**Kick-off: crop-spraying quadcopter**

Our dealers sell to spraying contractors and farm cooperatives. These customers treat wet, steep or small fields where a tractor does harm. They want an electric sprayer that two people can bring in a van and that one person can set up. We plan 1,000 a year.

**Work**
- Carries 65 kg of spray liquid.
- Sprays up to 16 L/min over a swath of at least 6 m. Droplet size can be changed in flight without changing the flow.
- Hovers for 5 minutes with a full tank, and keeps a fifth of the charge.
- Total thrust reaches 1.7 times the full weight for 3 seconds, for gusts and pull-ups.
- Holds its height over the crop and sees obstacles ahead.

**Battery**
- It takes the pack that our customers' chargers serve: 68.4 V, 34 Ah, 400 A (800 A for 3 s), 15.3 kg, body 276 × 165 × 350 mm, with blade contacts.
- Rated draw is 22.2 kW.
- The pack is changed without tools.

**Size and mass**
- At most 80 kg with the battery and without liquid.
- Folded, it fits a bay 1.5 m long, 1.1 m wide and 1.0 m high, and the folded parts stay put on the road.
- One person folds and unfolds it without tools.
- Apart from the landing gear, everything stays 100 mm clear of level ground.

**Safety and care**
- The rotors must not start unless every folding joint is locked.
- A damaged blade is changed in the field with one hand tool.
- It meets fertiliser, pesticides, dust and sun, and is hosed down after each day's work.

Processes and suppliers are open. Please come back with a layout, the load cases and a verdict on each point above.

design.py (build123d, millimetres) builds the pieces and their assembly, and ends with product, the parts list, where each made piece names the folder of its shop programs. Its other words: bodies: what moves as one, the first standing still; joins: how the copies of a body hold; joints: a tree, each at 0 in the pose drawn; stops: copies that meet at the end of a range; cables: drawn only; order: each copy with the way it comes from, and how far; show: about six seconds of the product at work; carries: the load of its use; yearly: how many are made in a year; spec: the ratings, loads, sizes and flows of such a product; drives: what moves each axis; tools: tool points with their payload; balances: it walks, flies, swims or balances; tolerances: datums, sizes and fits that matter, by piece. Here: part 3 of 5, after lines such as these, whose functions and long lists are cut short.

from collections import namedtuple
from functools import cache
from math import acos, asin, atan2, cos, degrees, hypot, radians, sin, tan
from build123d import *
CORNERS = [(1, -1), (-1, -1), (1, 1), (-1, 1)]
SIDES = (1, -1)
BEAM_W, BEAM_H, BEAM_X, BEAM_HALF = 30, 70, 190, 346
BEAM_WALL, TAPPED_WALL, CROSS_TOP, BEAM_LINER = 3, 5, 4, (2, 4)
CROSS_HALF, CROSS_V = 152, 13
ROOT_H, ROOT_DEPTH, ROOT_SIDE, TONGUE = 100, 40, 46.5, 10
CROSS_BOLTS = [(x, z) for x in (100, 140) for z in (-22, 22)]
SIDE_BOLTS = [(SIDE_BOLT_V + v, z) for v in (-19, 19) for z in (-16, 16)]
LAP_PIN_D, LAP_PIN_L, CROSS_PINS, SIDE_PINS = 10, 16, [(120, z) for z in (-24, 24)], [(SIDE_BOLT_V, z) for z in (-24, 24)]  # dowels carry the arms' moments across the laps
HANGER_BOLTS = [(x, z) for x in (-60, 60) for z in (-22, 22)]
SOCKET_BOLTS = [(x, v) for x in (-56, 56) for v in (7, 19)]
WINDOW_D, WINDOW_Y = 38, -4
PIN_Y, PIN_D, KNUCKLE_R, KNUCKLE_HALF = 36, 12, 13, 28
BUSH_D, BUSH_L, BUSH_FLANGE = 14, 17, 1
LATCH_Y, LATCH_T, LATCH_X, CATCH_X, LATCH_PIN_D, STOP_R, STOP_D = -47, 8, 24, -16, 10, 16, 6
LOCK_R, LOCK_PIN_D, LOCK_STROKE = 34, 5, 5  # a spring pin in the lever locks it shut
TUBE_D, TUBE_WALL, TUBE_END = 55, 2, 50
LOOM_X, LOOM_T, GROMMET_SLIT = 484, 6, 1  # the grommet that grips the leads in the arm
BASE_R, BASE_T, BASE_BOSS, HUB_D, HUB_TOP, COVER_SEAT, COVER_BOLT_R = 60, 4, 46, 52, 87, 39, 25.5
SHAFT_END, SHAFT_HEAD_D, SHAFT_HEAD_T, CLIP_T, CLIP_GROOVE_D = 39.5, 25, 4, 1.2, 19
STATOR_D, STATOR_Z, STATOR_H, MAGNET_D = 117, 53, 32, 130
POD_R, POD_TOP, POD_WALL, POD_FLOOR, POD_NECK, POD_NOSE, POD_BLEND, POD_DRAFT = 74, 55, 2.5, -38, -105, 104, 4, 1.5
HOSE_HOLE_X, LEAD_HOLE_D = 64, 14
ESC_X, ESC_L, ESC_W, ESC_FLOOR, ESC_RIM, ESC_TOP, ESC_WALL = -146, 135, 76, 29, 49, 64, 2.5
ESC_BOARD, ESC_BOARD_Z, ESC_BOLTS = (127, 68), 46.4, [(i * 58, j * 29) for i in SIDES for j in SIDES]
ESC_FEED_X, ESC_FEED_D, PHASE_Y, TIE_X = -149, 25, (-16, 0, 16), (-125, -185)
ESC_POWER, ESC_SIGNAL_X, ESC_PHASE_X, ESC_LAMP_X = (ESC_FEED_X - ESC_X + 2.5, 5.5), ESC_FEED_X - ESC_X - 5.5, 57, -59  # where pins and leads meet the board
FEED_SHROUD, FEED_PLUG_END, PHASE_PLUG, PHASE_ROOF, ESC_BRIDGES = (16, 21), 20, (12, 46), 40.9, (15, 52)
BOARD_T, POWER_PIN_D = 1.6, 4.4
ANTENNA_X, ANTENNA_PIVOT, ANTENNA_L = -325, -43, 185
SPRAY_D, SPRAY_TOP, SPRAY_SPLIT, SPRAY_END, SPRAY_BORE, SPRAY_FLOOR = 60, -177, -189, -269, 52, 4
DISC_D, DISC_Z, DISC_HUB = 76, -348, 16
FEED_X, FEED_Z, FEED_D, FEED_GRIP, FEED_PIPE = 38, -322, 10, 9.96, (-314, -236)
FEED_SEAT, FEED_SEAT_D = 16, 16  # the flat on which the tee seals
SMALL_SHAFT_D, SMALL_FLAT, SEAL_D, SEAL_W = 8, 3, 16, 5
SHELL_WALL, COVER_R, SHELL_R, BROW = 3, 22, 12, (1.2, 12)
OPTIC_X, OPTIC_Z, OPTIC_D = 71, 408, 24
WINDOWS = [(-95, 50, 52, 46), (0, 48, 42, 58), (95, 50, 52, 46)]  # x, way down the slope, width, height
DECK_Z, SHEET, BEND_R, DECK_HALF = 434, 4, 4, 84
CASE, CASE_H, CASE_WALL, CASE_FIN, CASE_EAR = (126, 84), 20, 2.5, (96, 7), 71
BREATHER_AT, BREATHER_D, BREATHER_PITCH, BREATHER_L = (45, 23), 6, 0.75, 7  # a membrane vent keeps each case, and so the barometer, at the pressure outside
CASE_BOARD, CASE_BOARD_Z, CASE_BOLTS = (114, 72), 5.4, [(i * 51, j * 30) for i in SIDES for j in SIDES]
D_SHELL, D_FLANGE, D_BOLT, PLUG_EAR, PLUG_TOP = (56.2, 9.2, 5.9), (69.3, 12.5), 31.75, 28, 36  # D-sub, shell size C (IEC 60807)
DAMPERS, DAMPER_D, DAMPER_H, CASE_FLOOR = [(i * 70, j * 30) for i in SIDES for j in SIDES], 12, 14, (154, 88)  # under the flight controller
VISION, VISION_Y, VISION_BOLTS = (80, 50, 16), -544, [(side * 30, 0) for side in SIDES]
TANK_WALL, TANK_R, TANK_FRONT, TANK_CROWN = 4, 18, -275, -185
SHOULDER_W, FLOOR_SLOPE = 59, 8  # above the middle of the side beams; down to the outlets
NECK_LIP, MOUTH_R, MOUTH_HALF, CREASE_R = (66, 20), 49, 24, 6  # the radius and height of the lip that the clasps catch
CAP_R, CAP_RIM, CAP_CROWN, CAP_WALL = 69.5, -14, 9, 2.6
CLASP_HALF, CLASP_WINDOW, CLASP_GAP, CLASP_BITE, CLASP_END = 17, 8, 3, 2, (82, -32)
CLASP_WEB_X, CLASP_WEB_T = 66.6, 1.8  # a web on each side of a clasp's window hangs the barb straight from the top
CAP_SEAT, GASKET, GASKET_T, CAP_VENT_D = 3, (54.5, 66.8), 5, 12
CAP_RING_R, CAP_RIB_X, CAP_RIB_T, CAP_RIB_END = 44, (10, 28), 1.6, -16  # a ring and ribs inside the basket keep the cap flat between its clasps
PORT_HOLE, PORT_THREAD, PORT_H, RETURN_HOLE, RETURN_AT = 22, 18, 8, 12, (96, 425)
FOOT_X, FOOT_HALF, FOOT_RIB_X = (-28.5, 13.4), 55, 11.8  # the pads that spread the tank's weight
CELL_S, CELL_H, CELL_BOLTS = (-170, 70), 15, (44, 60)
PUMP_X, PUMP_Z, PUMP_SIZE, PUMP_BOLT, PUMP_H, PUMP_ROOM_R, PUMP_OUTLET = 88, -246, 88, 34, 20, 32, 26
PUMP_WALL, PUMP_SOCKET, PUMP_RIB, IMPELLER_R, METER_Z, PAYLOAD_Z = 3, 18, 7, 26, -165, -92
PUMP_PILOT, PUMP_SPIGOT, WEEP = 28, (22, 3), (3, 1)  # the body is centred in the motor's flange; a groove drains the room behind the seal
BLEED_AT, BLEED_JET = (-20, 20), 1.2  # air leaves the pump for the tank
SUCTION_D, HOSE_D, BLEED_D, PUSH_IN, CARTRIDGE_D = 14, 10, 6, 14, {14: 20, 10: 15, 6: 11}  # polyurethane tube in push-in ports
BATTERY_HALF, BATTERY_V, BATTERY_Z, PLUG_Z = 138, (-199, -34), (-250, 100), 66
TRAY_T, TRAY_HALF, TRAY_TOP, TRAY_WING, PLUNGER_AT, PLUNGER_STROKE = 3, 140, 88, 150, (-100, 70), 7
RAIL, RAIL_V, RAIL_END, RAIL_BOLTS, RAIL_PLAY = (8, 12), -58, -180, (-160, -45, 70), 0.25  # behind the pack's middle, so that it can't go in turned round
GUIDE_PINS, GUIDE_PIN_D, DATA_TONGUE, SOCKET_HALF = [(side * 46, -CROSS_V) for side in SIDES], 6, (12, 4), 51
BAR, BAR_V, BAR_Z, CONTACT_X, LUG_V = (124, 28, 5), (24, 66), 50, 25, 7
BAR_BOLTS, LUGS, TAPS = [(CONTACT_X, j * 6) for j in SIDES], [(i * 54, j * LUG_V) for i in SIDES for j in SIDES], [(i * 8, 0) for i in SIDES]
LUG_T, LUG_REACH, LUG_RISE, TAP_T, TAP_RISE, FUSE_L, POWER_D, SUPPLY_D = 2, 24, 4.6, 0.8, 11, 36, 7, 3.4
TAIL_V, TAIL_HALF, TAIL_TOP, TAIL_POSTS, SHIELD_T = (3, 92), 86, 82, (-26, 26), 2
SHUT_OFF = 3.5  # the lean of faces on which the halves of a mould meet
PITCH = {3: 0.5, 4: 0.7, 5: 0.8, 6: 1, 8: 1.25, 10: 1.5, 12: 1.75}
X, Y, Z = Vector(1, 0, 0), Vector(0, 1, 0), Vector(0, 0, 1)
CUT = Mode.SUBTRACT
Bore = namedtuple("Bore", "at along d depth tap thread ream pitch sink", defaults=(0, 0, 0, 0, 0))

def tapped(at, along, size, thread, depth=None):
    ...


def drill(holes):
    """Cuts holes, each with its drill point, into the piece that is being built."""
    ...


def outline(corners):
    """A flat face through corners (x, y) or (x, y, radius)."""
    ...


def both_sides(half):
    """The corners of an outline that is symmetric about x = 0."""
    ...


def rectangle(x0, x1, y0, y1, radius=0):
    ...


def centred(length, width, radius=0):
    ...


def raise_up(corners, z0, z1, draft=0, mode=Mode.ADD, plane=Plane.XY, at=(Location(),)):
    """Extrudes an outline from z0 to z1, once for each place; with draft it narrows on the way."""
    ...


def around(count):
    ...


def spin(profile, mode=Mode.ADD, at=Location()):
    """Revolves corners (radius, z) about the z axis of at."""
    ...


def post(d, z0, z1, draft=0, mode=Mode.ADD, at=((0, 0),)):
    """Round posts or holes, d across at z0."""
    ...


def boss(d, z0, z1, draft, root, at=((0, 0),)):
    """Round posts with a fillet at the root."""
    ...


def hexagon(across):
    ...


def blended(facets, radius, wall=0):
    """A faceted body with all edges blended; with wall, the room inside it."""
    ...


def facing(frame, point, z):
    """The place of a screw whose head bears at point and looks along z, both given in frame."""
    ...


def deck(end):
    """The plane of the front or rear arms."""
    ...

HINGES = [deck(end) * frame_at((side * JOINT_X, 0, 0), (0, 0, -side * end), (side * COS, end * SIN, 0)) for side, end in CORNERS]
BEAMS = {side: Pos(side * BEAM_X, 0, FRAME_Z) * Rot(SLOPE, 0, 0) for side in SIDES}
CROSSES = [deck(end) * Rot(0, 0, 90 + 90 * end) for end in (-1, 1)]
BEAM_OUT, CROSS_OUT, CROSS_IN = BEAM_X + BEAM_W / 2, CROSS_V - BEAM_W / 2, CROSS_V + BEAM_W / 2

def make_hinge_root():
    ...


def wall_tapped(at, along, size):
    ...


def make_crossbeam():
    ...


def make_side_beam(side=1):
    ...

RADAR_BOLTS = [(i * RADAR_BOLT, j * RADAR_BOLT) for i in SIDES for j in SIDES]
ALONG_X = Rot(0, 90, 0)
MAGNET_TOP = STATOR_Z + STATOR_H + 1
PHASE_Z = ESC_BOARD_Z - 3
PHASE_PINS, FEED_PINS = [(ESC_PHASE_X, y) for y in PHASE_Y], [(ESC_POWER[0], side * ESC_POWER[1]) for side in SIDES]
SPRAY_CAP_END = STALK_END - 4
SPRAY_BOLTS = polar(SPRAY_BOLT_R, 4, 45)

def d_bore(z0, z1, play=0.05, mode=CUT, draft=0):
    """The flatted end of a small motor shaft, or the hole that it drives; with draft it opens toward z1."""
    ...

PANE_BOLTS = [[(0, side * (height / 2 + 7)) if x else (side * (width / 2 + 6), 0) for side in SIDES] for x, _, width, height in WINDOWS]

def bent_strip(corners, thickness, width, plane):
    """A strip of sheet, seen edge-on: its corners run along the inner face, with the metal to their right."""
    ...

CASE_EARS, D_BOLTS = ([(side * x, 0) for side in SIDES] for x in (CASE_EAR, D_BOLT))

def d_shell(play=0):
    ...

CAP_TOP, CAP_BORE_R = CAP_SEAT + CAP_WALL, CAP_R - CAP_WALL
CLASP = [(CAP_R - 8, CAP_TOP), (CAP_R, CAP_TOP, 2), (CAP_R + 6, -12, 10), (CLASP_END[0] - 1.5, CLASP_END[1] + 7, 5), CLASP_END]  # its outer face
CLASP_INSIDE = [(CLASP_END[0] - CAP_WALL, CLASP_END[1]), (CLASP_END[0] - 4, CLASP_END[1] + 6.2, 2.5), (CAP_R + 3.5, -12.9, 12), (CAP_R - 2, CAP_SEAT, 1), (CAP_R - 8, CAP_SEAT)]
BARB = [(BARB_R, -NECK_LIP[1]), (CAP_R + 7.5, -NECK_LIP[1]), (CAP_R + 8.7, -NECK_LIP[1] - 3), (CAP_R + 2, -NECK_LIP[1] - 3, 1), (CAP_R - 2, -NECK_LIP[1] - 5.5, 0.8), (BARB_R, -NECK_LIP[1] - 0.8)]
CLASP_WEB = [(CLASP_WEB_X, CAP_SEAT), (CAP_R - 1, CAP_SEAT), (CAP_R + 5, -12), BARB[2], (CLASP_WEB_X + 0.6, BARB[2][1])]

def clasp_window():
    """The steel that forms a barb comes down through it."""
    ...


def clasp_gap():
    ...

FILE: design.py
@cache
def make_filler_cap():
    """Its two clasps spring over the lip of the neck and squeeze the gasket. A finger lifts each by its tab."""
    with BuildPart() as clasp:
        for side_view, front_view in (([*CLASP, *CLASP_INSIDE], [(CLASP_HALF - 1, CLASP_END[1]), (CLASP_HALF, CAP_SEAT), (CLASP_HALF - 0.2, CAP_TOP)]),
                                      (BARB, [(CLASP_WINDOW - 0.3, -NECK_LIP[1] - 6), (CLASP_WINDOW, -NECK_LIP[1])]),
                                      (CLASP_WEB, [(CLASP_WINDOW + CLASP_WEB_T, BARB[2][1]), (CLASP_WINDOW + CLASP_WEB_T + 1.4, CAP_SEAT)])):
            add(Solid.extrude(Plane.XZ.offset(-20) * outline(side_view), Y * -40) & Solid.extrude(Plane.YZ * outline(both_sides(front_view)), X * 100))
        add(clasp_window(), mode=CUT)
    with BuildPart() as ribs:
        root, half = CAP_CROWN - CAP_WALL, CAP_RIB_T / 2
        raise_up(centred(CAP_RIB_T, 2 * CAP_R), root, CAP_RIB_END, 0.6, at=[Pos(side * x, 0) for x in CAP_RIB_X for side in SIDES])
        post(2 * CAP_RING_R, root, CAP_RIB_END, mode=Mode.INTERSECT)
        spin([(CAP_RING_R - half, root), (CAP_RING_R + half, root), (CAP_RING_R + half - 0.25, CAP_RIB_END), (CAP_RING_R - half + 0.25, CAP_RIB_END)])
    with BuildPart() as cap:
        spin([(0, CAP_CROWN), (28, CAP_CROWN, 150), (GASKET[0], CAP_TOP, 20), (CAP_R - 0.4, CAP_TOP, 2.5), (CAP_R, CAP_RIM), (CAP_BORE_R + 0.4, CAP_RIM), (CAP_BORE_R - 0.4, CAP_SEAT, 1),
              (GASKET[0] - 0.2, CAP_SEAT, 20), (27.8, CAP_CROWN - CAP_WALL, 147), (0, CAP_CROWN - CAP_WALL)])
        add([turn * room for turn in around(2) for room in (clasp_gap(), clasp_window())], mode=CUT)
        add([ribs.part, *(turn * clasp.part for turn in around(2))])
        post(CAP_VENT_D, CAP_SEAT, CAP_CROWN + 1, mode=CUT)
    return cap.part


@cache
def make_cap_gasket():
    with BuildPart() as gasket:
        spin(rectangle(*GASKET, 0, GASKET_T))
    return gasket.part


FOOT_HOLES = [Bore((13.2, 0, CELL_H / 2 + 1), -X, 5.5, 6)]


@cache
def tank_foot_moulding():
    top = SHOULDER_W - BEAM_H / 2
    with BuildPart() as foot:
        for side in SIDES:
            raise_up(rectangle(side * FOOT_RIB_X - 1.4, side * FOOT_RIB_X + 1.4, 3 - FOOT_HALF, FOOT_HALF - 3), top - 4, 2, 0.5)
        for side in SIDES:
            raise_up([(side * 12, 2), (side * FOOT_HALF, top - 5), (side * FOOT_HALF, 0), (side * 12, 0)], *FOOT_X, mode=CUT, plane=Plane.YZ)
        raise_up(rectangle(*FOOT_X, -FOOT_HALF, FOOT_HALF, 3), top, top - 4, 1)
        for y in (-7, 0, 7):
            raise_up(rectangle(FOOT_X[0] + 2, FOOT_RIB_X, y - 1.5, y + 1.5), top - 4, CELL_H, 1)
        raise_up(rectangle(8.9, 13.2, -12, 12), top - 4, 2, 0.5)
    return foot.part


@cache
def make_tank_foot():
    with BuildPart() as foot:
        add(tank_foot_moulding())
        drill(FOOT_HOLES)
    return foot.part


PUMP_BOLTS = [(i * PUMP_BOLT, j * PUMP_BOLT) for i in SIDES for j in SIDES]
APRON_SIDE, APRON_WING, APRON_WING_Z = 120, 32, (-66, PUMP_Z + 56)  # a wing on each side is folded forward
APRON_TOP = [(DECK_HALF, 32, 6), (DECK_HALF, -38, 10), (APRON_SIDE - 12, APRON_WING_Z[0] + 8, 4), (APRON_SIDE - 12, APRON_WING_Z[0])]
APRON_FOOT = [(APRON_SIDE - 12, APRON_WING_Z[1]), (APRON_SIDE - 12, PUMP_Z + 44), (PUMP_X + 44, PUMP_Z + 44, 3), (PUMP_X + 44, PUMP_Z - 46, 3), (PUMP_X - 44, PUMP_Z - 46, 3), (PUMP_X - 44, PUMP_Z + 40, 10)]
APRON_LEADS = [(side * PUMP_X, PUMP_Z + 53) for side in SIDES]
APRON_HOLES = [*[(x, z, 5.5) for x, z in HANGER_BOLTS], *[(side * 30, METER_Z, 4.5) for side in SIDES], *[(x, y, LEAD_HOLE_D) for x, y in APRON_LEADS],
               *[(side * PUMP_X, PUMP_Z, PUMP_PILOT + 0.2) for side in SIDES], *[(side * PUMP_X + x, PUMP_Z + y, 4.5) for side in SIDES for x, y in PUMP_BOLTS]]
APRON_DRILLED = [tapped((side * CASE_EAR, PAYLOAD_Z, SHEET), -Z, 4, SHEET + 1.4) for side in SIDES]


@cache
def make_pump_carrier():
    with BuildPart() as plate:
        raise_up(both_sides([*APRON_TOP, *APRON_FOOT]), 0, SHEET)
        inner = APRON_SIDE - SHEET
        bent_strip([(-inner, SHEET - APRON_WING), (-inner, 0), (inner, 0), (inner, SHEET - APRON_WING)][::-1], SHEET, (-APRON_WING_Z[0], -APRON_WING_Z[1]), Plane.XZ)
        for x, y, d in APRON_HOLES:
            post(d, 0, SHEET, mode=CUT, at=[(x, y)])
        drill(APRON_DRILLED)
    return plate.part


RING_R, RING_CORD = PUMP_ROOM_R + 3, 2
PUMP_PORTS = {SUCTION_D: ((0, 0), 11.5), HOSE_D: ((0, PUMP_OUTLET), 7.5), BLEED_D: (BLEED_AT, BLEED_JET)}  # by tube: place and bore
WEEP_GROOVE = rectangle(-WEEP[0] / 2, WEEP[0] / 2, -PUMP_SIZE / 2 - 1, -SEAL_D / 2 - 0.4)
PORT_TOP, PORT_DRAFT = PUMP_H + PUMP_WALL + PUMP_SOCKET, 0.55


@cache
def make_pump_body():
    with BuildPart() as body:
        raise_up(centred(PUMP_SIZE, PUMP_SIZE, 9), 0, PUMP_WALL, 1)
        spin([(PUMP_ROOM_R - 3, PUMP_WALL), (PUMP_ROOM_R - 3, 1), (RING_R + 4, 1), (RING_R + 4, PUMP_WALL), (RING_R + 1.2, PUMP_WALL, 1.5), (RING_R + 0.9, PUMP_H - 1.5), (RING_R - 1, PUMP_H - 1.5),
              (RING_R - 1.05, PUMP_H), (PUMP_ROOM_R, PUMP_H), (PUMP_ROOM_R - 0.4, PUMP_WALL, 1.5)])
        boss(10, PUMP_WALL, PUMP_H, 1, 1.5, PUMP_BOLTS)
        boss(SEAL_D + 6, PUMP_WALL, SEAL_W + 2, 1, 1.5)
        spigot_r, spigot_end = PUMP_SPIGOT[0] / 2 - 0.1, -PUMP_SPIGOT[1]
        spin([(SEAL_D / 2, 0), (spigot_r, 0), (spigot_r, spigot_end + 0.5), (spigot_r - 0.5, spigot_end), (SEAL_D / 2 + 0.8, spigot_end), (SEAL_D / 2 + 0.7, -0.7)])
        raise_up(WEEP_GROOVE, WEEP[1], spigot_end, -1, CUT)
        post(5, PUMP_H, 0, 0.6, CUT, PUMP_BOLTS)
        spin([(0, 0), (SEAL_D / 2, 0), (SEAL_D / 2, SEAL_W), (5, SEAL_W), (5, SEAL_W + 2), (0, SEAL_W + 2)], CUT)
    return body.part


@cache
def make_pump_cover():
    top = PUMP_H + PUMP_WALL
    with BuildPart() as cover:
        raise_up(centred(PUMP_SIZE, PUMP_SIZE, 9), PUMP_H, top, 1)
        spin([(RING_R + 1.5, PUMP_H + 1), (RING_R + 4, PUMP_H + 1), (RING_R + 3.9, PUMP_H - 4), (RING_R + 1.6, PUMP_H - 4)])
        spin([(RING_R - 1, top), (RING_R + 1, top), (RING_R + 0.85, top + PUMP_RIB), (RING_R - 0.85, top + PUMP_RIB)])
        raise_up(rectangle(11, RING_R + 8, -1, 1), top, top + PUMP_RIB, 1.2, at=[Rot(0, 0, 45) * turn for turn in around(4)])
        for d, (at, bore) in PUMP_PORTS.items():
            post(CARTRIDGE_D[d] + 5, top, PORT_TOP, 0.6, at=[at])
            post(CARTRIDGE_D[d], PORT_TOP, top, PORT_DRAFT, CUT, [at])
            post(bore, PUMP_H, top, mode=CUT, at=[at])
        post(4.5, PUMP_H, top, mode=CUT, at=PUMP_BOLTS)
    return cover.part


IMPELLER_Z = SEAL_W + 3


@cache
def make_impeller():
    with BuildPart() as impeller:
        post(2 * IMPELLER_R, IMPELLER_Z, IMPELLER_Z + 2.5, 1)
        post(13, IMPELLER_Z + 1, IMPELLER_Z + 7, 2)
        raise_up([(9, -1), (17, -3, 12), (22.5, -9), (24, -7.4), (18, -0.8, 14), (9, 1.2)], IMPELLER_Z + 2, PUMP_H - 0.8, 1, at=around(6))
        d_bore(IMPELLER_Z, IMPELLER_Z + 5)
        post(3.3, IMPELLER_Z, IMPELLER_Z + 7, mode=CUT)
    return impeller.part


# ---------------------------------------------------------------- battery bay

TRAY_BACK = -CROSS_IN - TRAY_T  # its inner face
TRAY_NOTCH = (70, 33)  # half its width, its floor
TRAY_RELIEF, TRAY_LIP, TRAY_SLANT = 12, 60, 165
TRAY_DRILLED = [Bore((TRAY_HALF + TRAY_T, *PLUNGER_AT), -X, 9, TRAY_T + 5, 10, TRAY_T + 2, pitch=1),
                *[Bore((side * (TRAY_HALF + TRAY_T), RAIL_V, z), -X * side, 5.2, TRAY_T + 1) for side in SIDES for z in RAIL_BOLTS]]
TRAY_WINDOW = rectangle(-80, 80, -200, -70, 20)


@cache
def make_battery_tray():
    floor, front = BATTERY_Z[0], BATTERY_V[0] - 1
    inside = TRAY_HALF - TRAY_RELIEF
    with BuildPart() as tray:
        bent_strip([(front, floor + TRAY_LIP), (front, floor), (TRAY_BACK, floor), (TRAY_BACK, floor + 2 * TRAY_RELIEF)], TRAY_T, (-inside, inside), Plane.YZ)
        bent_strip([(TRAY_HALF, TRAY_BACK - TRAY_WING), (TRAY_HALF, TRAY_BACK), (-TRAY_HALF, TRAY_BACK), (-TRAY_HALF, TRAY_BACK - TRAY_WING)], TRAY_T, (floor + 2 * TRAY_RELIEF, TRAY_TOP), Plane.XY)
        edge, step = TRAY_BACK - TRAY_WING, floor + 2 * TRAY_RELIEF
        for side in SIDES:
            raise_up([(TRAY_BACK - BEND_R, step), (edge, step), (edge, step + TRAY_SLANT)], side * (TRAY_HALF - 1), side * (TRAY_HALF + TRAY_T), mode=CUT, plane=Plane.YZ)
        for corners in (rectangle(-TRAY_NOTCH[0], TRAY_NOTCH[0], TRAY_NOTCH[1], 120, 6), TRAY_WINDOW):
            raise_up(corners, CROSS_IN - 1, -TRAY_BACK + 1, mode=CUT, plane=Plane.XZ)
        drill([*TRAY_DRILLED, *[Bore((x, TRAY_BACK, z), Y, 5.5, TRAY_T + 1) for x, z in HANGER_BOLTS]])
    return tray.part


RAIL_HOLES = [tapped((0, 0, z), -X, 5, RAIL[0] + 1.6) for z in RAIL_BOLTS]


@cache
def make_battery_rail():
    with BuildPart() as rail:
        raise_up(rectangle(-RAIL[0], 0, -RAIL[1] / 2, RAIL[1] / 2, 1), RAIL_END, TRAY_TOP)
        drill(RAIL_HOLES)
    return rail.part


BAR_DRILLED = [*[wall_tapped((x, y, BAR[2]), -Z, 5) for x, y in LUGS], *[tapped((x, y, BAR[2]), -Z, 4, BAR[2] + 1.4) for x, y in TAPS], *[Bore((x, y, BAR[2]), -Z, 6.6, BAR[2] + 1) for x, y in BAR_BOLTS]]
LUG_Z, TAP_Z = BAR_Z + BAR[2] + LUG_RISE, BAR_Z + BAR[2] + TAP_RISE


@cache
def make_bus_bar():
    with BuildPart() as bar:
        raise_up(centred(*BAR[:2], 3), 0, BAR[2])
        drill(BAR_DRILLED)
    return bar.part


SHIELD = both_sides([(66, -CROSS_IN + 2, 3), (66, TAIL_V[0] - 1, 3), (TAIL_HALF + 1, TAIL_V[0] - 1, 6), (TAIL_HALF + 1, TAIL_V[1] + 1, 20)])
TAIL_FLOOR = BEAM_H / 2 + SHIELD_T


@cache
def make_bus_shield():
    with BuildPart() as shield:
        raise_up(SHIELD, 0, SHIELD_T)
        post(4.5, 0, SHIELD_T, mode=CUT, at=[(x, -v) for x, v in SOCKET_BOLTS])
    return shield.part


@cache
def tail_body(wall=0):
    return blended([(0, SHUT_OFF, (0, TAIL_V[0], TAIL_FLOOR)), (180, 2, (0, TAIL_V[1], TAIL_FLOOR)), (90, SHUT_OFF, (TAIL_HALF, 0, TAIL_FLOOR)), (0, 90, (0, 0, TAIL_TOP)),
                    (180, 45, (0, TAIL_V[1], TAIL_TOP - 12)), (0, -90, (0, 0, 10))], 8, wall)


def tail_slot(v, grow=0, floor=-1):
    return [(v - 14 - grow, TAIL_FLOOR + floor), (v + 14 + grow, TAIL_FLOOR + floor), (v + 12.8 + grow, TAP_Z + 6 + grow, 4), (v - 12.8 - grow, TAP_Z + 6 + grow, 4)]


TAIL_NECK = [(-39, TAIL_FLOOR - 1), (39, TAIL_FLOOR - 1), (38, BAR_Z + 1, 1), (-38, BAR_Z + 1, 1)]
TAIL_MIDDLE = sum(BAR_V) / 2


@cache
def make_tail_cover():
    with BuildPart() as cover:
        add(tail_body() - tail_body(POD_WALL))
        split(bisect_by=Plane.XY.offset(TAIL_FLOOR))
        for v in BAR_V:
            for side in SIDES:
                raise_up(tail_slot(v), side * (TAIL_HALF - 8), side * (TAIL_HALF + 5), mode=CUT, plane=Plane.YZ)
        raise_up(TAIL_NECK, -TAIL_V[0] - 6.5, -TAIL_V[0] + 4, mode=CUT, plane=Plane.XZ)
        post(4.5, TAIL_TOP - 4, TAIL_TOP, mode=CUT, at=[(x, TAIL_MIDDLE) for x in TAIL_POSTS])
    return cover.part


TAIL_GROMMET_T = 4


@cache
def tail_grommet_section():
    with BuildSketch() as section:
        add(outline(tail_slot(0, 0.3, 0)))
        for v, z, d, heading in (*((side * LUG_V, LUG_Z, POWER_D, -90) for side in SIDES), (0, TAP_Z, SUPPLY_D, 90)):
            with Locations(Pos(v, z) * Rot(0, 0, heading)):
                Circle(d / 2, mode=CUT)
                Rectangle(TAIL_TOP, GROMMET_SLIT, align=(Align.MIN, Align.CENTER), mode=CUT)
    return section.face()


@cache
def make_tail_grommet():
    with BuildPart() as grommet:
        extrude(tail_grommet_section(), TAIL_GROMMET_T)
    return grommet.part

# ---------------------------------------------------------------- bought parts

HEADS = {"ISO4762": {3: (5.5, 3, 2.5), 4: (7, 4, 3), 5: (8.5, 5, 4), 6: (10, 6, 5), 8: (13, 8, 6)},
         "ISO7380": {3: (5.7, 1.65, 2), 4: (7.6, 2.2, 2.5), 5: (9.5, 2.75, 3), 6: (10.5, 3.3, 4), 8: (14, 4.4, 5)}}  # across, high, key
NUTS = {4: (7, 3.2, 5), 5: (8, 4.7, 6.2), 6: (10, 5.2, 7), 8: (13, 6.8, 9.2), 10: (16, 8.4, 11.4)}  # across flats, hexagon, height


def turned_part(*profiles):
    with BuildPart() as part:
        for profile in profiles:
            spin(profile)
    return part.part


@cache
def make_washer(bore, outside, thick):
    return turned_part(rectangle(bore / 2, outside / 2, 0, thick))


@cache
def make_screw(standard, d, length):
    with BuildPart() as screw:
        if standard == "ISO4026":
            top, key = 0, d / 2
            post(d, -length, 0)
        else:
            across, top, key = HEADS[standard][d]
            head = [(across / 2, top - d / 10), (across / 2 - d / 10, top)] if standard == "ISO4762" else [(across / 2, 0.25 * top), (0.72 * d, 0.7 * top), (0.38 * d, top)]
            spin([(0, -length), (0.4 * d, -length), (d / 2, d / 10 - length), (d / 2, 0), (across / 2, 0), *head, (0, top)])
        raise_up(hexagon(key), top, top - 0.35 * d, mode=CUT)
    return screw.part


@cache
def make_nut(d):
    across, flats, height = NUTS[d]
    with BuildPart() as nut:
        raise_up(hexagon(across), 0, flats)
        post(0.94 * across, flats, height, 18)
        post(d, 0, height, mode=CUT)
    return nut.part


SHOULDER_SCREWS = {10: (8, 13, 16, 7, 5), 12: (10, 16, 18, 9, 6)}  # ISO 7379 by shoulder: thread, its length, head across, high, key


@cache
def make_shoulder_screw(d, length):
    size, thread_l, across, high, key = SHOULDER_SCREWS[d]
    r, top = d / 2 - 0.015, length + high
    with BuildPart() as screw:
        spin([(0, -thread_l), (size / 2 - 0.8, -thread_l), (size / 2, 0.8 - thread_l), (size / 2, 0), (r - 0.3, 0), (r, 0.3), (r, length), (across / 2, length), (across / 2, top - 0.8), (across / 2 - 0.8, top), (0, top)])
        raise_up(hexagon(key), top, top - 4, mode=CUT)
    return screw.part


@cache
def make_stop_pin():
    return turned_part(rectangle(0, STOP_D / 2 + 0.02, 0, 20))


@cache
def make_dowel(d, length):
    """ISO 2338, m6."""
    r, end = d / 2 + 0.008, d / 10
    return turned_part([(0, 0), (r - end, 0), (r, end), (r, length - end), (r - end, length), (0, length)])


@cache
def make_hinge_bush():
    bore, r, nose = PIN_D / 2 + 0.02, BUSH_D / 2 + 0.02, BUSH_FLANGE - BUSH_L
    return turned_part([(bore, nose), (r - 0.3, nose), (r, nose + 0.8), (r, 0), (9.6, 0), (10, BUSH_FLANGE / 2), (9.6, BUSH_FLANGE), (bore + 0.5, BUSH_FLANGE), (bore, BUSH_FLANGE - 0.5)])


@cache
def make_circlip():
    """DIN 471, 20 x 1.2."""
    with BuildPart() as clip:
        spin(rectangle(CLIP_GROOVE_D / 2, 12.6, 0, CLIP_T))
        raise_up(rectangle(0, 20, -1.5, 1.5), 0, CLIP_T, mode=CUT)
    return clip.part


@cache
def make_stator():
    with BuildPart() as stator:
        spin(rectangle(HUB_D / 2 + 0.025, 38, STATOR_Z, STATOR_Z + STATOR_H))
        raise_up(rectangle(37, STATOR_D / 2 - 0.3, -4, 4), STATOR_Z, STATOR_Z + STATOR_H, at=around(24))
        raise_up([(39, -4.3), (55, -6.2), (55, 6.2), (39, 4.3)], STATOR_Z - 5.5, STATOR_Z + STATOR_H + 5.5, at=around(24))
        raise_up(rectangle(-50, -42, -22, 22), PHASE_Z - 3.4, STATOR_Z - 5)
    return stator.part


@cache
def make_magnet_ring():
    with BuildPart() as ring:
        spin(rectangle(MAGNET_D / 2 - 3, MAGNET_D / 2 - 0.03, STATOR_Z - 1, MAGNET_TOP))
        raise_up(rectangle(STATOR_D / 2 + 0.6, MAGNET_D / 2 - 2.5, -5.5, 5.5), STATOR_Z, STATOR_Z + STATOR_H, at=around(28))
    return ring.part


@cache
def make_lead_bush(bore, hole):
    return turned_part(rectangle(bore / 2, hole / 2 + 0.15, 0, 10))


@cache
def make_fold_bush(hole, length):
    bore, r = hole / 2 - 3, hole / 2 + 0.15
    return turned_part([(bore, 0, 2.6), (r, 0), (r, length), (bore, length, 2.6)])


@cache
def make_sheet_grommet(hole):
    bore, r = hole / 2 - 3, hole / 2 + 0.15
    return turned_part([(bore, -SHEET), (r, -SHEET), (r, 0), (r + 2, 0), (r + 2, 1.5), (bore, 1.5)])


@cache
def make_thermal_pad():
    with BuildPart() as pad:
        raise_up(rectangle(*ESC_BRIDGES, 1 - ESC_BOARD[1] / 2, ESC_BOARD[1] / 2 - 1), ESC_RIM - 1.25, ESC_RIM)
    return pad.part


FEED_AT, PIN_TIP, PIN_TOP = (ESC_FEED_X - ESC_X, 0), ESC_FLOOR + 3, ESC_RIM + 0.5


def power_pins(spots):
    for at in spots:
        spin([(0, PIN_TIP), (POWER_PIN_D / 2 - 0.05, PIN_TIP, 1.5), (POWER_PIN_D / 2 - 0.05, PIN_TOP), (0, PIN_TOP)], at=Pos(at))


@cache
def make_phase_header():
    with BuildPart() as header:
        raise_up(centred(7, PHASE_PLUG[1] - 6, 2), PHASE_ROOF + ESC_WALL, ESC_BOARD_Z, at=[Pos(ESC_PHASE_X, 0)])
        power_pins(PHASE_PINS)
    return header.part


@cache
def make_phase_plug():
    """It sits astride the tube, and the controller comes down onto it."""
    with BuildPart() as plug:
        raise_up(centred(*PHASE_PLUG, 1.5), TUBE_D / 2 - 4, PHASE_ROOF, at=[Pos(ESC_PHASE_X, 0)])
        spin(rectangle(0, TUBE_D / 2, 0, ESC_L), CUT, ALONG_X)
        post(POWER_PIN_D - 0.1, PIN_TIP - 1, PHASE_ROOF, mode=CUT, at=PHASE_PINS)
    return plug.part


@cache
def make_feed_header():
    # The three signal pins of header and plug are left out
    with BuildPart() as header:
        raise_up(centred(*FEED_SHROUD, 4), ESC_FLOOR + ESC_WALL, ESC_BOARD_Z, at=[Pos(FEED_AT)])
        raise_up(centred(FEED_SHROUD[0] - 2.4, FEED_SHROUD[1] - 2.4, 2.8), ESC_FLOOR + ESC_WALL, ESC_BOARD_Z - 3, mode=CUT, at=[Pos(FEED_AT)])
        power_pins(FEED_PINS)
    return header.part


@cache
def make_feed_plug():
    """Its soft body is squeezed by 0.3 all round, and seals in the tube and in the controller's floor."""
    r, crown, top = ESC_FEED_D / 2 + 0.3, TUBE_D / 2, ESC_FLOOR + ESC_WALL
    with BuildPart() as plug:
        spin([(0, FEED_PLUG_END), (r - 1, FEED_PLUG_END), (r, FEED_PLUG_END + 1), (r, crown), (r + 2, crown), (r + 2, ESC_FLOOR), (r, ESC_FLOOR), (r, top - 0.6), (r - 0.6, top), (0, top)], at=Pos(FEED_AT))
        raise_up(centred(FEED_SHROUD[0] - 2.8, FEED_SHROUD[1] - 2.8, 2.8), top, ESC_BOARD_Z - 3.5, 1, at=[Pos(FEED_AT)])
        post(POWER_PIN_D - 0.1, PIN_TIP - 0.4, ESC_BOARD_Z, mode=CUT, at=FEED_PINS)
    return plug.part


@cache
def make_esc_strap():
    def loop(out):
        r, half = TUBE_D / 2 + out, ESC_W / 2 + out
        return both_sides([(r * 0.9, -r, r), (half, ESC_FLOOR - 4, 20), (half, ESC_TOP + out, 1 + out)])

    with BuildPart() as strap:
        raise_up(loop(1.2), -2.4, 2.4, plane=Plane.YZ)
        raise_up(rectangle(-3, 3, -TUBE_D / 2 - 5, -TUBE_D / 2), -3.5, 3.5, plane=Plane.YZ)
        raise_up(rectangle(-0.6, 0.6, -TUBE_D / 2 - 18, -TUBE_D / 2 - 4), -2.4, 2.4, plane=Plane.YZ)
        raise_up(loop(0), -4, 4, mode=CUT, plane=Plane.YZ)
    return strap.part


LAMP_X = ESC_X - ESC_L / 2 - 3


@cache
def make_tail_lamp():
    with BuildPart() as lamp:
        raise_up(rectangle(-20, 20, 18, 52, 8), LAMP_X - 12, LAMP_X, plane=Plane.YZ)
        spin(rectangle(0, TUBE_D / 2 + 0.05, LAMP_X - 30, 0), CUT, ALONG_X)
    return lamp.part


KNUCKLE = Pos(0, 0, ANTENNA_PIVOT) * Rot(90, 0, 0)


@cache
def make_antenna_base():
    with BuildPart() as base:
        post(15, -TUBE_D / 2 + 3, ANTENNA_PIVOT - 4, 5)
        spin(rectangle(0, TUBE_D / 2 + 0.05, -20, 20), CUT, ALONG_X)
        post(7.9, -TUBE_D / 2 - 2, -TUBE_D / 2 + 4)
        raise_up(centred(20, 5.1), ANTENNA_PIVOT - 10, ANTENNA_PIVOT + 5.5, mode=CUT)
        spin(rectangle(0, 2, -10, 10), CUT, KNUCKLE)
    return base.part


@cache
def make_antenna_rod():
    with BuildPart() as rod:
        spin([(0, ANTENNA_PIVOT - 9), (5.5, ANTENNA_PIVOT - 9), (4.2, ANTENNA_PIVOT - ANTENNA_L, 4), (0, ANTENNA_PIVOT - ANTENNA_L)])
        raise_up(rectangle(-4.5, 4.5, ANTENNA_PIVOT - 14, ANTENNA_PIVOT + 4.5, 4.4), -2.5, 2.5, plane=Plane.XZ)
        spin(rectangle(0, 1.97, -6, 6), at=KNUCKLE)
    return rod.part


SPRAY_MOTOR = (SPRAY_END + SPRAY_FLOOR, SPRAY_CAP_END - 6)


@cache
def make_atomizer_motor():
    with BuildPart() as motor:
        spin([(0, SPRAY_MOTOR[1]), (25, SPRAY_MOTOR[1], 2), (25, SPRAY_MOTOR[0]), (4.02, SPRAY_MOTOR[0]), (4.02, SPRAY_MOTOR[1] - 8), (0, SPRAY_MOTOR[1] - 8)])
        post(3, SPRAY_MOTOR[0], SPRAY_MOTOR[0] + 9, mode=CUT, at=SPRAY_BOLTS)
    return motor.part


@cache
def make_atomizer_shaft():
    with BuildPart() as shaft:
        post(SMALL_SHAFT_D, DISC_Z + DISC_HUB + 1, SPRAY_MOTOR[1] - 9)
        d_bore(DISC_Z + 3, DISC_Z + DISC_HUB + 1, 0, Mode.ADD)
        post(4, DISC_Z + 3, DISC_Z + 13, mode=CUT)
    return shaft.part


@cache
def make_lip_seal():
    return turned_part([(SMALL_SHAFT_D / 2 + 0.3, 0), (SEAL_D / 2 + 0.1, 0), (SEAL_D / 2 + 0.1, SEAL_W), (7, SEAL_W), (7, 2), (5.2, 2), (SMALL_SHAFT_D / 2 - 0.1, 3.5)])


@cache
def make_feed_tee():
    with BuildPart() as tee:
        spin([(0, 8), (5, 8), (5, FEED_SEAT), (7, FEED_SEAT), (7, FEED_X + 8), (5, FEED_X + 9), (5, FEED_X + 16, 1), (0, FEED_X + 16)], at=Pos(0, 0, FEED_Z) * ALONG_X)
        post(13.6, FEED_Z, FEED_PIPE[0] + 8, at=[(FEED_X, 0)])
        spin(rectangle(0, 3.5, 7, FEED_X + 4), CUT, Pos(0, 0, FEED_Z) * ALONG_X)
        spin([(0, FEED_Z), (3.3, FEED_Z), (3.3, FEED_PIPE[0]), (FEED_GRIP / 2, FEED_PIPE[0]), (FEED_GRIP / 2, FEED_PIPE[0] + 9), (0, FEED_PIPE[0] + 9)], CUT, Pos(FEED_X, 0))
    return tee.part


VALVE_TOP = SPRAY_TOP - 4


@cache
def make_check_valve():
    seat = FEED_PIPE[1]
    return turned_part([(FEED_GRIP / 2, seat - 8), (6.5, seat - 8), (6.5, seat + 4), (7.5, seat + 6), (7.5, VALVE_TOP - 3), (6.5, VALVE_TOP - 2), (6.5, VALVE_TOP), (HOSE_D / 2, VALVE_TOP),
                        (HOSE_D / 2, VALVE_TOP - PUSH_IN), (3.5, VALVE_TOP - PUSH_IN), (3.5, seat), (FEED_GRIP / 2, seat)])


@cache
def make_optic():
    return turned_part([(0, -40), (OPTIC_D / 2, -40), (OPTIC_D / 2, 0), (15, 0), (14, 3), (11, 3), (10.5, 1), (5, 2.2, 12), (0, 2.2)])


def pane_unit(k, depth):
    """A lamp or camera that is screwed behind a window of the lower shell."""
    (x, _, width, height), back = WINDOWS[k], -SHELL_WALL
    with BuildPart() as unit:
        raise_up(centred(width + 3, height + 3, 5), back, back - 6)
        raise_up(centred(10, height + 22, 4) if x else centred(width + 20, 10, 4), back, back - 6)
        raise_up(centred(width - 4, height - 4, 4), back - 6, back - depth)
        raise_up(centred(width - 10, height - 10, 4), back, back - 5, 20, CUT)
        for at in ((-10, 0), (10, 0)) if x else ((0, 0),):
            spin([(0, back - 5), (7, back - 5), (5, back - 1.5, 4), (0, back - 1.5)], at=Pos(*at))
        post(3, back, back - 6, mode=CUT, at=PANE_BOLTS[k])
    return unit.part


@cache
def make_work_lamp():
    return pane_unit(0, 18)


@cache
def make_pilot_camera():
    return pane_unit(1, 24)


@cache
def make_pillar(length, stud=0):
    with BuildPart() as pillar:
        raise_up(hexagon(8), 0, length)
        post(4, length - 12, length, mode=CUT)
        post(4, *((-stud, 0) if stud else (0, 12)), mode=Mode.ADD if stud else CUT)
    return pillar.part


@cache
def make_case_header():
    # Its contacts are left out
    roof = CASE_H - CASE_WALL
    with BuildPart() as header:
        raise_up(centred(*D_FLANGE, 1), CASE_BOARD_Z + BOARD_T, roof)
        raise_up(d_shell(), roof, roof + D_SHELL[2])
        post(3, roof, roof - 8, mode=CUT, at=D_BOLTS)
    return header.part


@cache
def make_case_plug():
    """Its leads are potted in its hood, whose soft rim seals on the case."""
    with BuildPart() as plug:
        raise_up(centred(D_FLANGE[0] + 4, D_FLANGE[1] + 3, 3), CASE_H, PLUG_EAR)
        raise_up(centred(D_SHELL[0], D_FLANGE[1], 3), PLUG_EAR, PLUG_TOP)
        raise_up(d_shell(0.05), CASE_H, CASE_H - CASE_WALL + D_SHELL[2] + 0.3, mode=CUT)
        post(3.2, CASE_H, PLUG_EAR, mode=CUT, at=D_BOLTS)
    return plug.part


@cache
def make_case_breather():
    """Air passes its bore, the membrane over that, and the ports under its lid."""
    # Its O-ring is left out
    with BuildPart() as breather:
        raise_up(hexagon(10), 0, 4)
        spin([(1.5, 0), (BREATHER_D / 2, 0), (BREATHER_D / 2, 0.5 - BREATHER_L), (BREATHER_D / 2 - 0.5, -BREATHER_L), (1.5, -BREATHER_L)])
        post(4.5, 0, 1.7, mode=CUT)
        raise_up(centred(4.5, 12), 2, 3, mode=CUT)
    return breather.part


@cache
def make_damper():
    r = DAMPER_D / 2
    return turned_part([(0, -6), (2, -6), (2, 0), (r, 0), (r, 2), (r - 1.5, DAMPER_H / 2, 6), (r, DAMPER_H - 2), (r, DAMPER_H), (2, DAMPER_H), (2, DAMPER_H - 5), (0, DAMPER_H - 5)])


@cache
def make_vision_computer():
    with BuildPart() as computer:
        raise_up(centred(*VISION[:2], 4), 0, -VISION[2])
        post(4, 0, -8, mode=CUT, at=VISION_BOLTS)
    return computer.part


@cache
def make_gnss_antenna():
    return turned_part([(0, -12), (2.5, -12), (2.5, 0), (25, 0), (24, 20, 9), (0, 20)])


RADAR_H = 86


@cache
def make_radar():
    with BuildPart() as radar:
        spin([(0, 0), (51, 0, 1), (51, -8, 1), (46, -10), (45.5, 8 - RADAR_H), (46.5, 7 - RADAR_H), (46, -RADAR_H, 4), (0, -RADAR_H)])
        post(4, 0, -10, mode=CUT, at=RADAR_BOLTS)
    return radar.part


CELL_END, CELL_HALF = CELL_BOLTS[1] + 8, 8.9


@cache
def make_load_cell():
    with BuildPart() as cell:
        raise_up([(-12, 1.5), (CELL_BOLTS[0] - 9, 1.5), (CELL_BOLTS[0] - 9, 0), (CELL_END, 0), (CELL_END, CELL_H), (-12, CELL_H)], -CELL_HALF, CELL_HALF, plane=Plane.YZ)
        raise_up(rectangle(12, 32, 4.2, 12.3, 4), -10, 10, mode=CUT, plane=Plane.YZ)
        post(5.5, 0, CELL_H, mode=CUT, at=[(0, y) for y in CELL_BOLTS])
        spin(rectangle(0, 2.5, -10, 10), CUT, Pos(0, 0, CELL_H / 2 + 1) * ALONG_X)
    return cell.part


FITTING_L = 16


@cache
def make_tank_port():
    r, bore = PORT_HOLE / 2 - 0.05, PORT_THREAD / 2
    return turned_part([(bore, -TANK_WALL), (r, -TANK_WALL), (r, 0), (r + 3, 0), (r + 3, 3), (r + 1, 4), (r + 1, PORT_H), (bore, PORT_H)])


def port_screw():
    """The thread and the hexagon, with its seal, of what screws into a port of the tank."""
    post(PORT_THREAD, -TANK_WALL, PORT_H)
    raise_up(hexagon(24), PORT_H, PORT_H + 5)


@cache
def make_tank_outlet():
    """It unscrews with its strainer, and shuts when its tube is pulled out."""
    with BuildPart() as outlet:
        port_screw()
        post(PORT_THREAD - 2, -28, -TANK_WALL)
        post(SUCTION_D + 5, PORT_H, FITTING_L)
        post(SUCTION_D, FITTING_L - PUSH_IN, FITTING_L, mode=CUT)
        post(12.4, -26, FITTING_L, mode=CUT)
        raise_up(rectangle(3, 12, -1.2, 1.2), -25, -6, mode=CUT, at=around(8))
    return outlet.part


@cache
def make_level_sensor():
    with BuildPart() as sensor:
        port_screw()
        spin([(0, -55), (7.5, -55, 4), (7.5, -22), (4, -20), (4, FITTING_L), (0, FITTING_L)])
    return sensor.part


@cache
def make_drain_plug():
    with BuildPart() as plug:
        port_screw()
    return plug.part


@cache
def make_return_port():
    r, socket = RETURN_HOLE / 2 - 0.05, FITTING_L - PUSH_IN
    return turned_part([(2, -TANK_WALL), (r, -TANK_WALL), (r, 0), (r + 3, 0), (r + 3, 3), (r, 4), (r, FITTING_L), (BLEED_D / 2, FITTING_L), (BLEED_D / 2, socket), (2, socket)])


@cache
def make_filter_basket():
    with BuildPart() as basket:
        spin([(0, -75), (44, -75), (MOUTH_R - 0.3, -6), (MOUTH_R - 0.3, 0), (MOUTH_R + 5, 0), (MOUTH_R + 5, 1.5), (MOUTH_R - 2, 1.5), (MOUTH_R - 2, -6), (42.6, -73.5), (0, -73.5)])
        raise_up(rectangle(10, 38, -1.5, 1.5), -76, -72, mode=CUT, at=around(12))
    return basket.part


@cache
def make_vent_valve():
    r = CAP_VENT_D / 2 + 0.2
    return turned_part([(3.5, -5), (r, -5), (r, 0), (9, 0), (8.5, 1.5), (3.5, 1.5)])


PUMP_MOTOR_L, PUMP_FRAME, PUMP_DRIVER = 66, 72, (56, 62, 50)  # the box of the driver: its width, its top, its front


@cache
def make_pump_motor():
    """A square frame on a square flange, with the box of its driver on top."""
    back, (width, top, front) = -SHEET - 10, PUMP_DRIVER
    with BuildPart() as motor:
        raise_up(centred(PUMP_SIZE - 2, PUMP_SIZE - 2, 3), -SHEET, back)
        raise_up(both_sides([(PUMP_FRAME / 2 - 6, -PUMP_FRAME / 2), (PUMP_FRAME / 2 - 6, 6 - PUMP_FRAME / 2), (PUMP_FRAME / 2, 6 - PUMP_FRAME / 2), (PUMP_FRAME / 2, PUMP_FRAME / 2 - 6),
                             (PUMP_FRAME / 2 - 6, PUMP_FRAME / 2 - 6), (PUMP_FRAME / 2 - 6, PUMP_FRAME / 2)]), back, back - 4)
        raise_up(centred(PUMP_FRAME, PUMP_FRAME, 3), back - 4, 6 - PUMP_MOTOR_L)
        raise_up(centred(PUMP_FRAME - 8, PUMP_FRAME - 8, 2), 6 - PUMP_MOTOR_L, -PUMP_MOTOR_L)
        raise_up(rectangle(-width / 2, width / 2, 0, top, 3), back, -front)
        post(PUMP_PILOT, -SHEET, -0.5)
        post(PUMP_SPIGOT[0], -PUMP_SPIGOT[1] - 0.5, 0, mode=CUT)
        post(SMALL_SHAFT_D + 0.04, -PUMP_MOTOR_L + 9, 0, mode=CUT)
        post(4, -SHEET, back, mode=CUT, at=PUMP_BOLTS)
    return motor.part


@cache
def make_pump_shaft():
    with BuildPart() as shaft:
        post(SMALL_SHAFT_D, 10 - PUMP_MOTOR_L, IMPELLER_Z - 0.5)
        d_bore(IMPELLER_Z - 0.5, IMPELLER_Z + 5, 0, Mode.ADD)
        post(3, IMPELLER_Z + 5, IMPELLER_Z - 3, mode=CUT)
    return shaft.part


@cache
def make_cartridge(d):
    """Its barbs bite into the socket; its collet and O-ring take the tube."""
    r = CARTRIDGE_D[d] / 2 + 0.04
    return turned_part([(d / 2, -PUMP_SOCKET), (r - 0.8, -PUMP_SOCKET), (r - (PUMP_SOCKET - 1) * tan(radians(PORT_DRAFT)), 1 - PUMP_SOCKET), (r, 0),
                        (d / 2 + 1.5, 0), (d / 2 + 1.5, 1.5), (r, 1.5), (r, 3), (d / 2, 3)])


@cache
def make_o_ring():
    with BuildPart() as ring:
        Torus(RING_R, RING_CORD / 2)
    return ring.part


METER_IN, METER_OUT, METER_BOLTS = (24, 0, 46), (54, 0, 20), [(side * 30, 0) for side in SIDES]


@cache
def make_flow_meter():
    with BuildPart() as meter:
        raise_up(centred(76, 36, 5), 0, 32)
        inlets, across = [(side * METER_IN[0], 0) for side in SIDES], Pos(0, 0, METER_OUT[2]) * ALONG_X
        post(16, 32, METER_IN[2], at=inlets)
        spin(rectangle(0, 8, -METER_OUT[0], METER_OUT[0]), at=across)
        post(8, METER_OUT[2] - 4, METER_IN[2], mode=CUT, at=inlets)
        post(HOSE_D, METER_IN[2] - PUSH_IN, METER_IN[2], mode=CUT, at=inlets)
        for side in SIDES:
            spin(rectangle(0, 3.6, side * METER_IN[0], side * METER_OUT[0]), CUT, across)
            spin(rectangle(0, HOSE_D / 2, side * (METER_OUT[0] - PUSH_IN), side * METER_OUT[0]), CUT, across)
        post(4, 0, 9, mode=CUT, at=METER_BOLTS)
    return meter.part


BLADE_CONTACTS = {side: [Pos(side * (CONTACT_X + x), -CROSS_V) for x in (-10, 0, 10)] for side in SIDES}
RAILS = [Pos(side * TRAY_HALF, RAIL_V) * turn for side, turn in zip(SIDES, around(2))]


@cache
def make_battery():
    # Its plug block floats by 1 each way and is centred by the socket's guide pins
    (front, back), (low, high) = BATTERY_V, BATTERY_Z
    middle = (front + back) / 2
    with BuildPart() as battery:
        raise_up(rectangle(-BATTERY_HALF, BATTERY_HALF, front, back, 10), low, high)
        chamfer(battery.edges().group_by(Axis.Z)[0] + battery.edges().group_by(Axis.Z)[-1], 5)
        raise_up(rectangle(-58, 58, back - 12, 0, 5), PLUG_Z, high - 2)
        raise_up(both_sides([(75, high - 1), (68, high + 26, 10)]), -middle - 11, -middle + 11, plane=Plane.XZ)
        raise_up(both_sides([(60, high), (56, high + 16, 5)]), -middle - 12, -middle + 12, mode=CUT, plane=Plane.XZ)
        raise_up(rectangle(-65, 65, back - 2, back + 1), -85, -79, mode=CUT, at=[Pos(0, 0, -14 * k) for k in range(8)])
        for size, places in (((2.1, 16.6), BLADE_CONTACTS[1] + BLADE_CONTACTS[-1]), ((DATA_TONGUE[0] + 0.4, DATA_TONGUE[1] + 0.4), [Pos(0, -CROSS_V)])):
            raise_up(centred(*size), PLUG_Z, PLUG_Z + 17, mode=CUT, at=places)
            raise_up(centred(*size), PLUG_Z + 3, PLUG_Z - 1, -25, CUT, at=places)
        for at in GUIDE_PINS:
            spin([(0, PLUG_Z), (GUIDE_PIN_D / 2 + 1.5, PLUG_Z), (GUIDE_PIN_D / 2 + 0.04, PLUG_Z + 3), (GUIDE_PIN_D / 2 + 0.04, PLUG_Z + 27), (0, PLUG_Z + 27)], CUT, Pos(at))
        groove = rectangle(-RAIL[0] - RAIL_PLAY, 0, -RAIL[1] / 2 - RAIL_PLAY, RAIL[1] / 2 + RAIL_PLAY)
        raise_up(groove, low, high, mode=CUT, at=RAILS)
        raise_up(groove, low + 30, low - 1, -8, CUT, at=RAILS)
        spin(rectangle(0, 3, BATTERY_HALF - 6, BATTERY_HALF + 1), CUT, Pos(0, *PLUNGER_AT) * ALONG_X)
    return battery.part


@cache
def contact_body(pole):
    """Three blades, and the strap that leads from them to the underside of a bus bar."""
    side, v = SIDES[pole], BAR_V[pole]
    strap = [(-21, PLUG_Z), (-21, PLUG_Z - 4), (-15, PLUG_Z - 4), (-15, BAR_Z - 8), (v + 12, BAR_Z - 8), (v + 12, BAR_Z), (v - 12, BAR_Z), (v - 12, BAR_Z - 4),
             (-11, BAR_Z - 4), (-11, PLUG_Z - 4), (-5, PLUG_Z - 4), (-5, PLUG_Z)]
    with BuildPart() as contact:
        raise_up(strap, side * CONTACT_X - 11, side * CONTACT_X + 11, plane=Plane.YZ)
        raise_up(centred(2, 16), PLUG_Z, PLUG_Z + 13, at=BLADE_CONTACTS[side])
        raise_up(centred(2, 16), PLUG_Z + 13, PLUG_Z + 16, 12, at=BLADE_CONTACTS[side])
    return contact.part


def contact_bolts(pole):
    return [(SIDES[pole] * x, BAR_V[pole] + y) for x, y in BAR_BOLTS]


@cache
def make_socket_contact(pole):
    with BuildPart() as contact:
        add(contact_body(pole))
        post(6, BAR_Z - 8, BAR_Z, mode=CUT, at=contact_bolts(pole))
    return contact.part


@cache
def make_battery_socket():
    with BuildPart() as socket:
        raise_up(rectangle(-64, 64, -CROSS_IN + 3, -1, 4), TAIL_FLOOR, TAIL_FLOOR + 6)
        raise_up(rectangle(-SOCKET_HALF, SOCKET_HALF, -CROSS_IN + 4, -2, 3), TAIL_FLOOR, PLUG_Z)
        raise_up(centred(*DATA_TONGUE), PLUG_Z, PLUG_Z + 10, at=[Pos(0, -CROSS_V)])
        for at in GUIDE_PINS:
            spin([(0, PLUG_Z), (GUIDE_PIN_D / 2, PLUG_Z), (GUIDE_PIN_D / 2, PLUG_Z + 20), (1, PLUG_Z + 26), (0, PLUG_Z + 26)], at=Pos(at))
        raise_up(rectangle(-37.5, 37.5, -10, BAR_V[1] + 16, 4), TAIL_FLOOR, BAR_Z)
        add([contact_body(pole) for pole in (0, 1)], mode=CUT)
        post(9, BAR_Z, TAIL_TOP - POD_WALL, at=[(x, TAIL_MIDDLE) for x in TAIL_POSTS])
        post(4, TAIL_TOP - 14, TAIL_TOP, mode=CUT, at=[(x, TAIL_MIDDLE) for x in TAIL_POSTS])
        post(4.5, TAIL_FLOOR, TAIL_FLOOR + 6, mode=CUT, at=[(x, -v) for x, v in SOCKET_BOLTS])
    return socket.part


@cache
def make_cable_lug():
    with BuildPart() as lug:
        raise_up(rectangle(-5.5, 12, -5.5, 5.5, 5), 0, LUG_T)
        spin([(0, 8), (4.5, 10), (4.5, LUG_REACH), (3.5, LUG_REACH), (3.5, 13), (0, 13)], at=Pos(0, 0, LUG_RISE) * ALONG_X)
        post(5.3, 0, LUG_T, mode=CUT)
    return lug.part


@cache
def make_tap(d, length):
    """A ring terminal, cranked up to a barrel or a fuse holder."""
    with BuildPart() as tap:
        raise_up(rectangle(-4, 7, -4, 4, 3.5), 0, TAP_T)
        raise_up([(4.8, 0), (6, 0), (9.5, TAP_RISE), (8.3, TAP_RISE)], -2, 2, plane=Plane.XZ)
        spin(rectangle(0, d / 2, 8, length), at=Pos(0, 0, TAP_RISE) * ALONG_X)
        post(4.3, 0, TAP_T, mode=CUT)
    return tap.part


Plunger = namedtuple("Plunger", "start end collar knob stroke grams")  # its thread runs from start to end
BATTERY_PLUNGER = Plunger(6, -TRAY_T, 8, 14, PLUNGER_STROKE, 14)
LOCK_PLUNGER = Plunger(0, 0.5 - LATCH_T, 3, 9, LOCK_STROKE, 5)  # a low one, which can be pulled beside the nose cover


@cache
def make_plunger_body(size):
    with BuildPart() as body:
        post(10, size.start, size.end)
        raise_up(hexagon(12), size.start, size.start + size.collar)
        post(LOCK_PIN_D + 0.04, size.end, size.start + size.collar, mode=CUT)
    return body.part


@cache
def make_plunger_pin(size):
    tip, neck, top, r = size.end - size.stroke, size.start + size.collar, size.start + size.collar + size.knob, LOCK_PIN_D / 2
    return turned_part([(0, tip), (r - 0.5, tip), (r, tip + 0.5), (r, neck), (6, neck), (6, top - 8), (10.5, top - 6), (10.5, top, 2), (0, top)])


@cache
def make_plunger_nut():
    with BuildPart() as nut:
        raise_up(hexagon(16), 0, 5)
        post(10, 0, 5, mode=CUT)
    return nut.part


# ---------------------------------------------------------------- pieces and where they go

Piece = namedtuple("Piece", "shape places owners facts")
PIECES = {}
FRAME, BLACK, GRAPHITE, STEEL = "frame", "#23262e paint", "#3b4150 paint", "stainless steel"
BLACK_ANODISED, GREY_ANODISED = "#23262e anodised", "#3b4150 anodised"
NAMES = ("front left", "front right", "rear left", "rear right")
ARMS, LEVERS, LOCKS, HUBS = ([f"{name} {part}" for name in NAMES] for part in ("arm", "latch", "lock", "rotor"))
BLADES = [f"{name} blade {k}" for name in NAMES for k in (1, 2)]
DISCS, IMPELLERS = ([f"{name} {part}" for name in ("left", "right")] for part in ("disc", "impeller"))


def piece(name, shape, places, owners, facts):
    """Lists a piece. Its copies are shared evenly, in order, among the bodies that own them."""
    PIECES[name] = Piece(shape, places, [owners[k * len(owners) // len(places)] for k in range(len(places))], facts)


def made(name, shape, places, material, finish, owners=(FRAME,), **facts):
    piece(name, shape, places, owners, {"folder": name.lower().replace(" ", "_"), "material": material, "finish": finish, **facts})


def bought(name, shape, places, what, owners=(FRAME,), **facts):
    piece(name, shape, places, owners, {"bought": what, **facts})


def screws(name, standard, d, length, places, owners=(FRAME,)):
    bought(name, lambda: make_screw(standard, d, length), places, f"{standard} M{d}x{length}", owners, finish=STEEL)


def nuts(name, d, places, owners=(FRAME,)):
    bought(name, lambda: make_nut(d), places, f"ISO10511 M{d}", owners, finish=STEEL)


def dowels(name, d, length, places, owners=(FRAME,)):
    bought(name, lambda: make_dowel(d, length), places, f"ISO2338 {d}x{length}", owners, finish=STEEL)


def thread(d, start, end, male=False, pitch=None):
    return {"male": male, "d": d, "pitch": pitch or PITCH[d], "from": list(start), "to": list(end)}


def shoulder_screws(name, d, length, places, grams, owners=(FRAME,)):
    size, thread_l = SHOULDER_SCREWS[d][:2]
    bought(name, lambda: make_shoulder_screw(d, length), places, f"ISO 7379 shoulder screw {d} x {length}, M{size}, hardened and ground", owners, material="stainless steel 420", finish=STEEL, grams=grams,
           threads=[thread(size, (0, 0, 0), (0, 0, -thread_l), True)])


def plungers(name, size, places, fixed, moving):
    what = f"spring indexing plunger M10 x 1 x {size.start - size.end:g}, pin {LOCK_PIN_D}, stroke {size.stroke}"
    bought(f"{name} body", lambda: make_plunger_body(size), places, what, fixed, material="stainless steel 304", finish=STEEL, grams=size.grams,
           threads=[thread(10, (0, 0, size.start), (0, 0, size.end), True, 1)])
    bought(f"{name} pin", lambda: make_plunger_pin(size), places, what, moving, material="stainless steel 304", finish=DARK, grams=8)


def threads(d, spots, z0, z1):
    return [thread(d, (x, y, z0), (x, y, z1)) for x, y in spots]


def on(frames, spots, z=0, look=Z):
    return [facing(frame, (x, y, z), look) for frame in frames for x, y in spots]


WORLD = Location()
HERE, MIDDLE, FLIP = [WORLD], [(0, 0)], Rot(180, 0, 0)
UPSIDE = [-side * end for side, end in CORNERS]  # 1 where a fold joint's z axis points up
AL, AL_HARD, AL_SHEET, DIE_CAST, NYLON = "aluminium 6061-T6", "aluminium 7075-T6", "aluminium 5052-H32", "aluminium A380", "PA6-GF30"
DARK, SLATE, ORANGE = "#23262e plastic", "#3d4454 plastic", "#ff8f26 plastic"

made("Hinge root", make_hinge_root, HINGES, AL, BLACK_ANODISED)
made("Crossbeam", make_crossbeam, CROSSES, AL, BLACK_ANODISED)
made("Left side beam", lambda: make_side_beam(1), [BEAMS[1]], AL, BLACK_ANODISED)
made("Right side beam", lambda: make_side_beam(-1), [BEAMS[-1]], AL, BLACK_ANODISED)
screws("Crossbeam screw", "ISO4762", 8, 14, [facing(c, (side * x, CROSS_OUT + TAPPED_WALL, z), Y) for c in CROSSES for side in SIDES for x, z in CROSS_BOLTS])
screws("Side beam screw", "ISO4762", 8, 14, [facing(deck(end), (side * (BEAM_OUT - TAPPED_WALL), -end * v, z), -X * side) for side, end in CORNERS for v, z in SIDE_BOLTS])
dowels("Crossbeam pin", LAP_PIN_D, LAP_PIN_L, [facing(deck(end), (side * x, -end * (CROSS_OUT - TONGUE + LAP_PIN_L), z), Y * end) for side, end in CORNERS for x, z in CROSS_PINS])
dowels("Side beam pin", LAP_PIN_D, LAP_PIN_L, [facing(deck(end), (side * (BEAM_OUT + TONGUE - LAP_PIN_L), -end * v, z), X * side) for side, end in CORNERS for v, z in SIDE_PINS])
FOLD_BUSH = dict(material="rubber EPDM", finish="black rubber")
bought("Root bush", lambda: make_fold_bush(WINDOW_D, ROOT_DEPTH), [facing(h, (-ROOT_DEPTH - 0.2, WINDOW_Y, 0), X) for h in HINGES], "bell-mouthed cable bush 32 x 38 x 40", grams=14, **FOLD_BUSH)
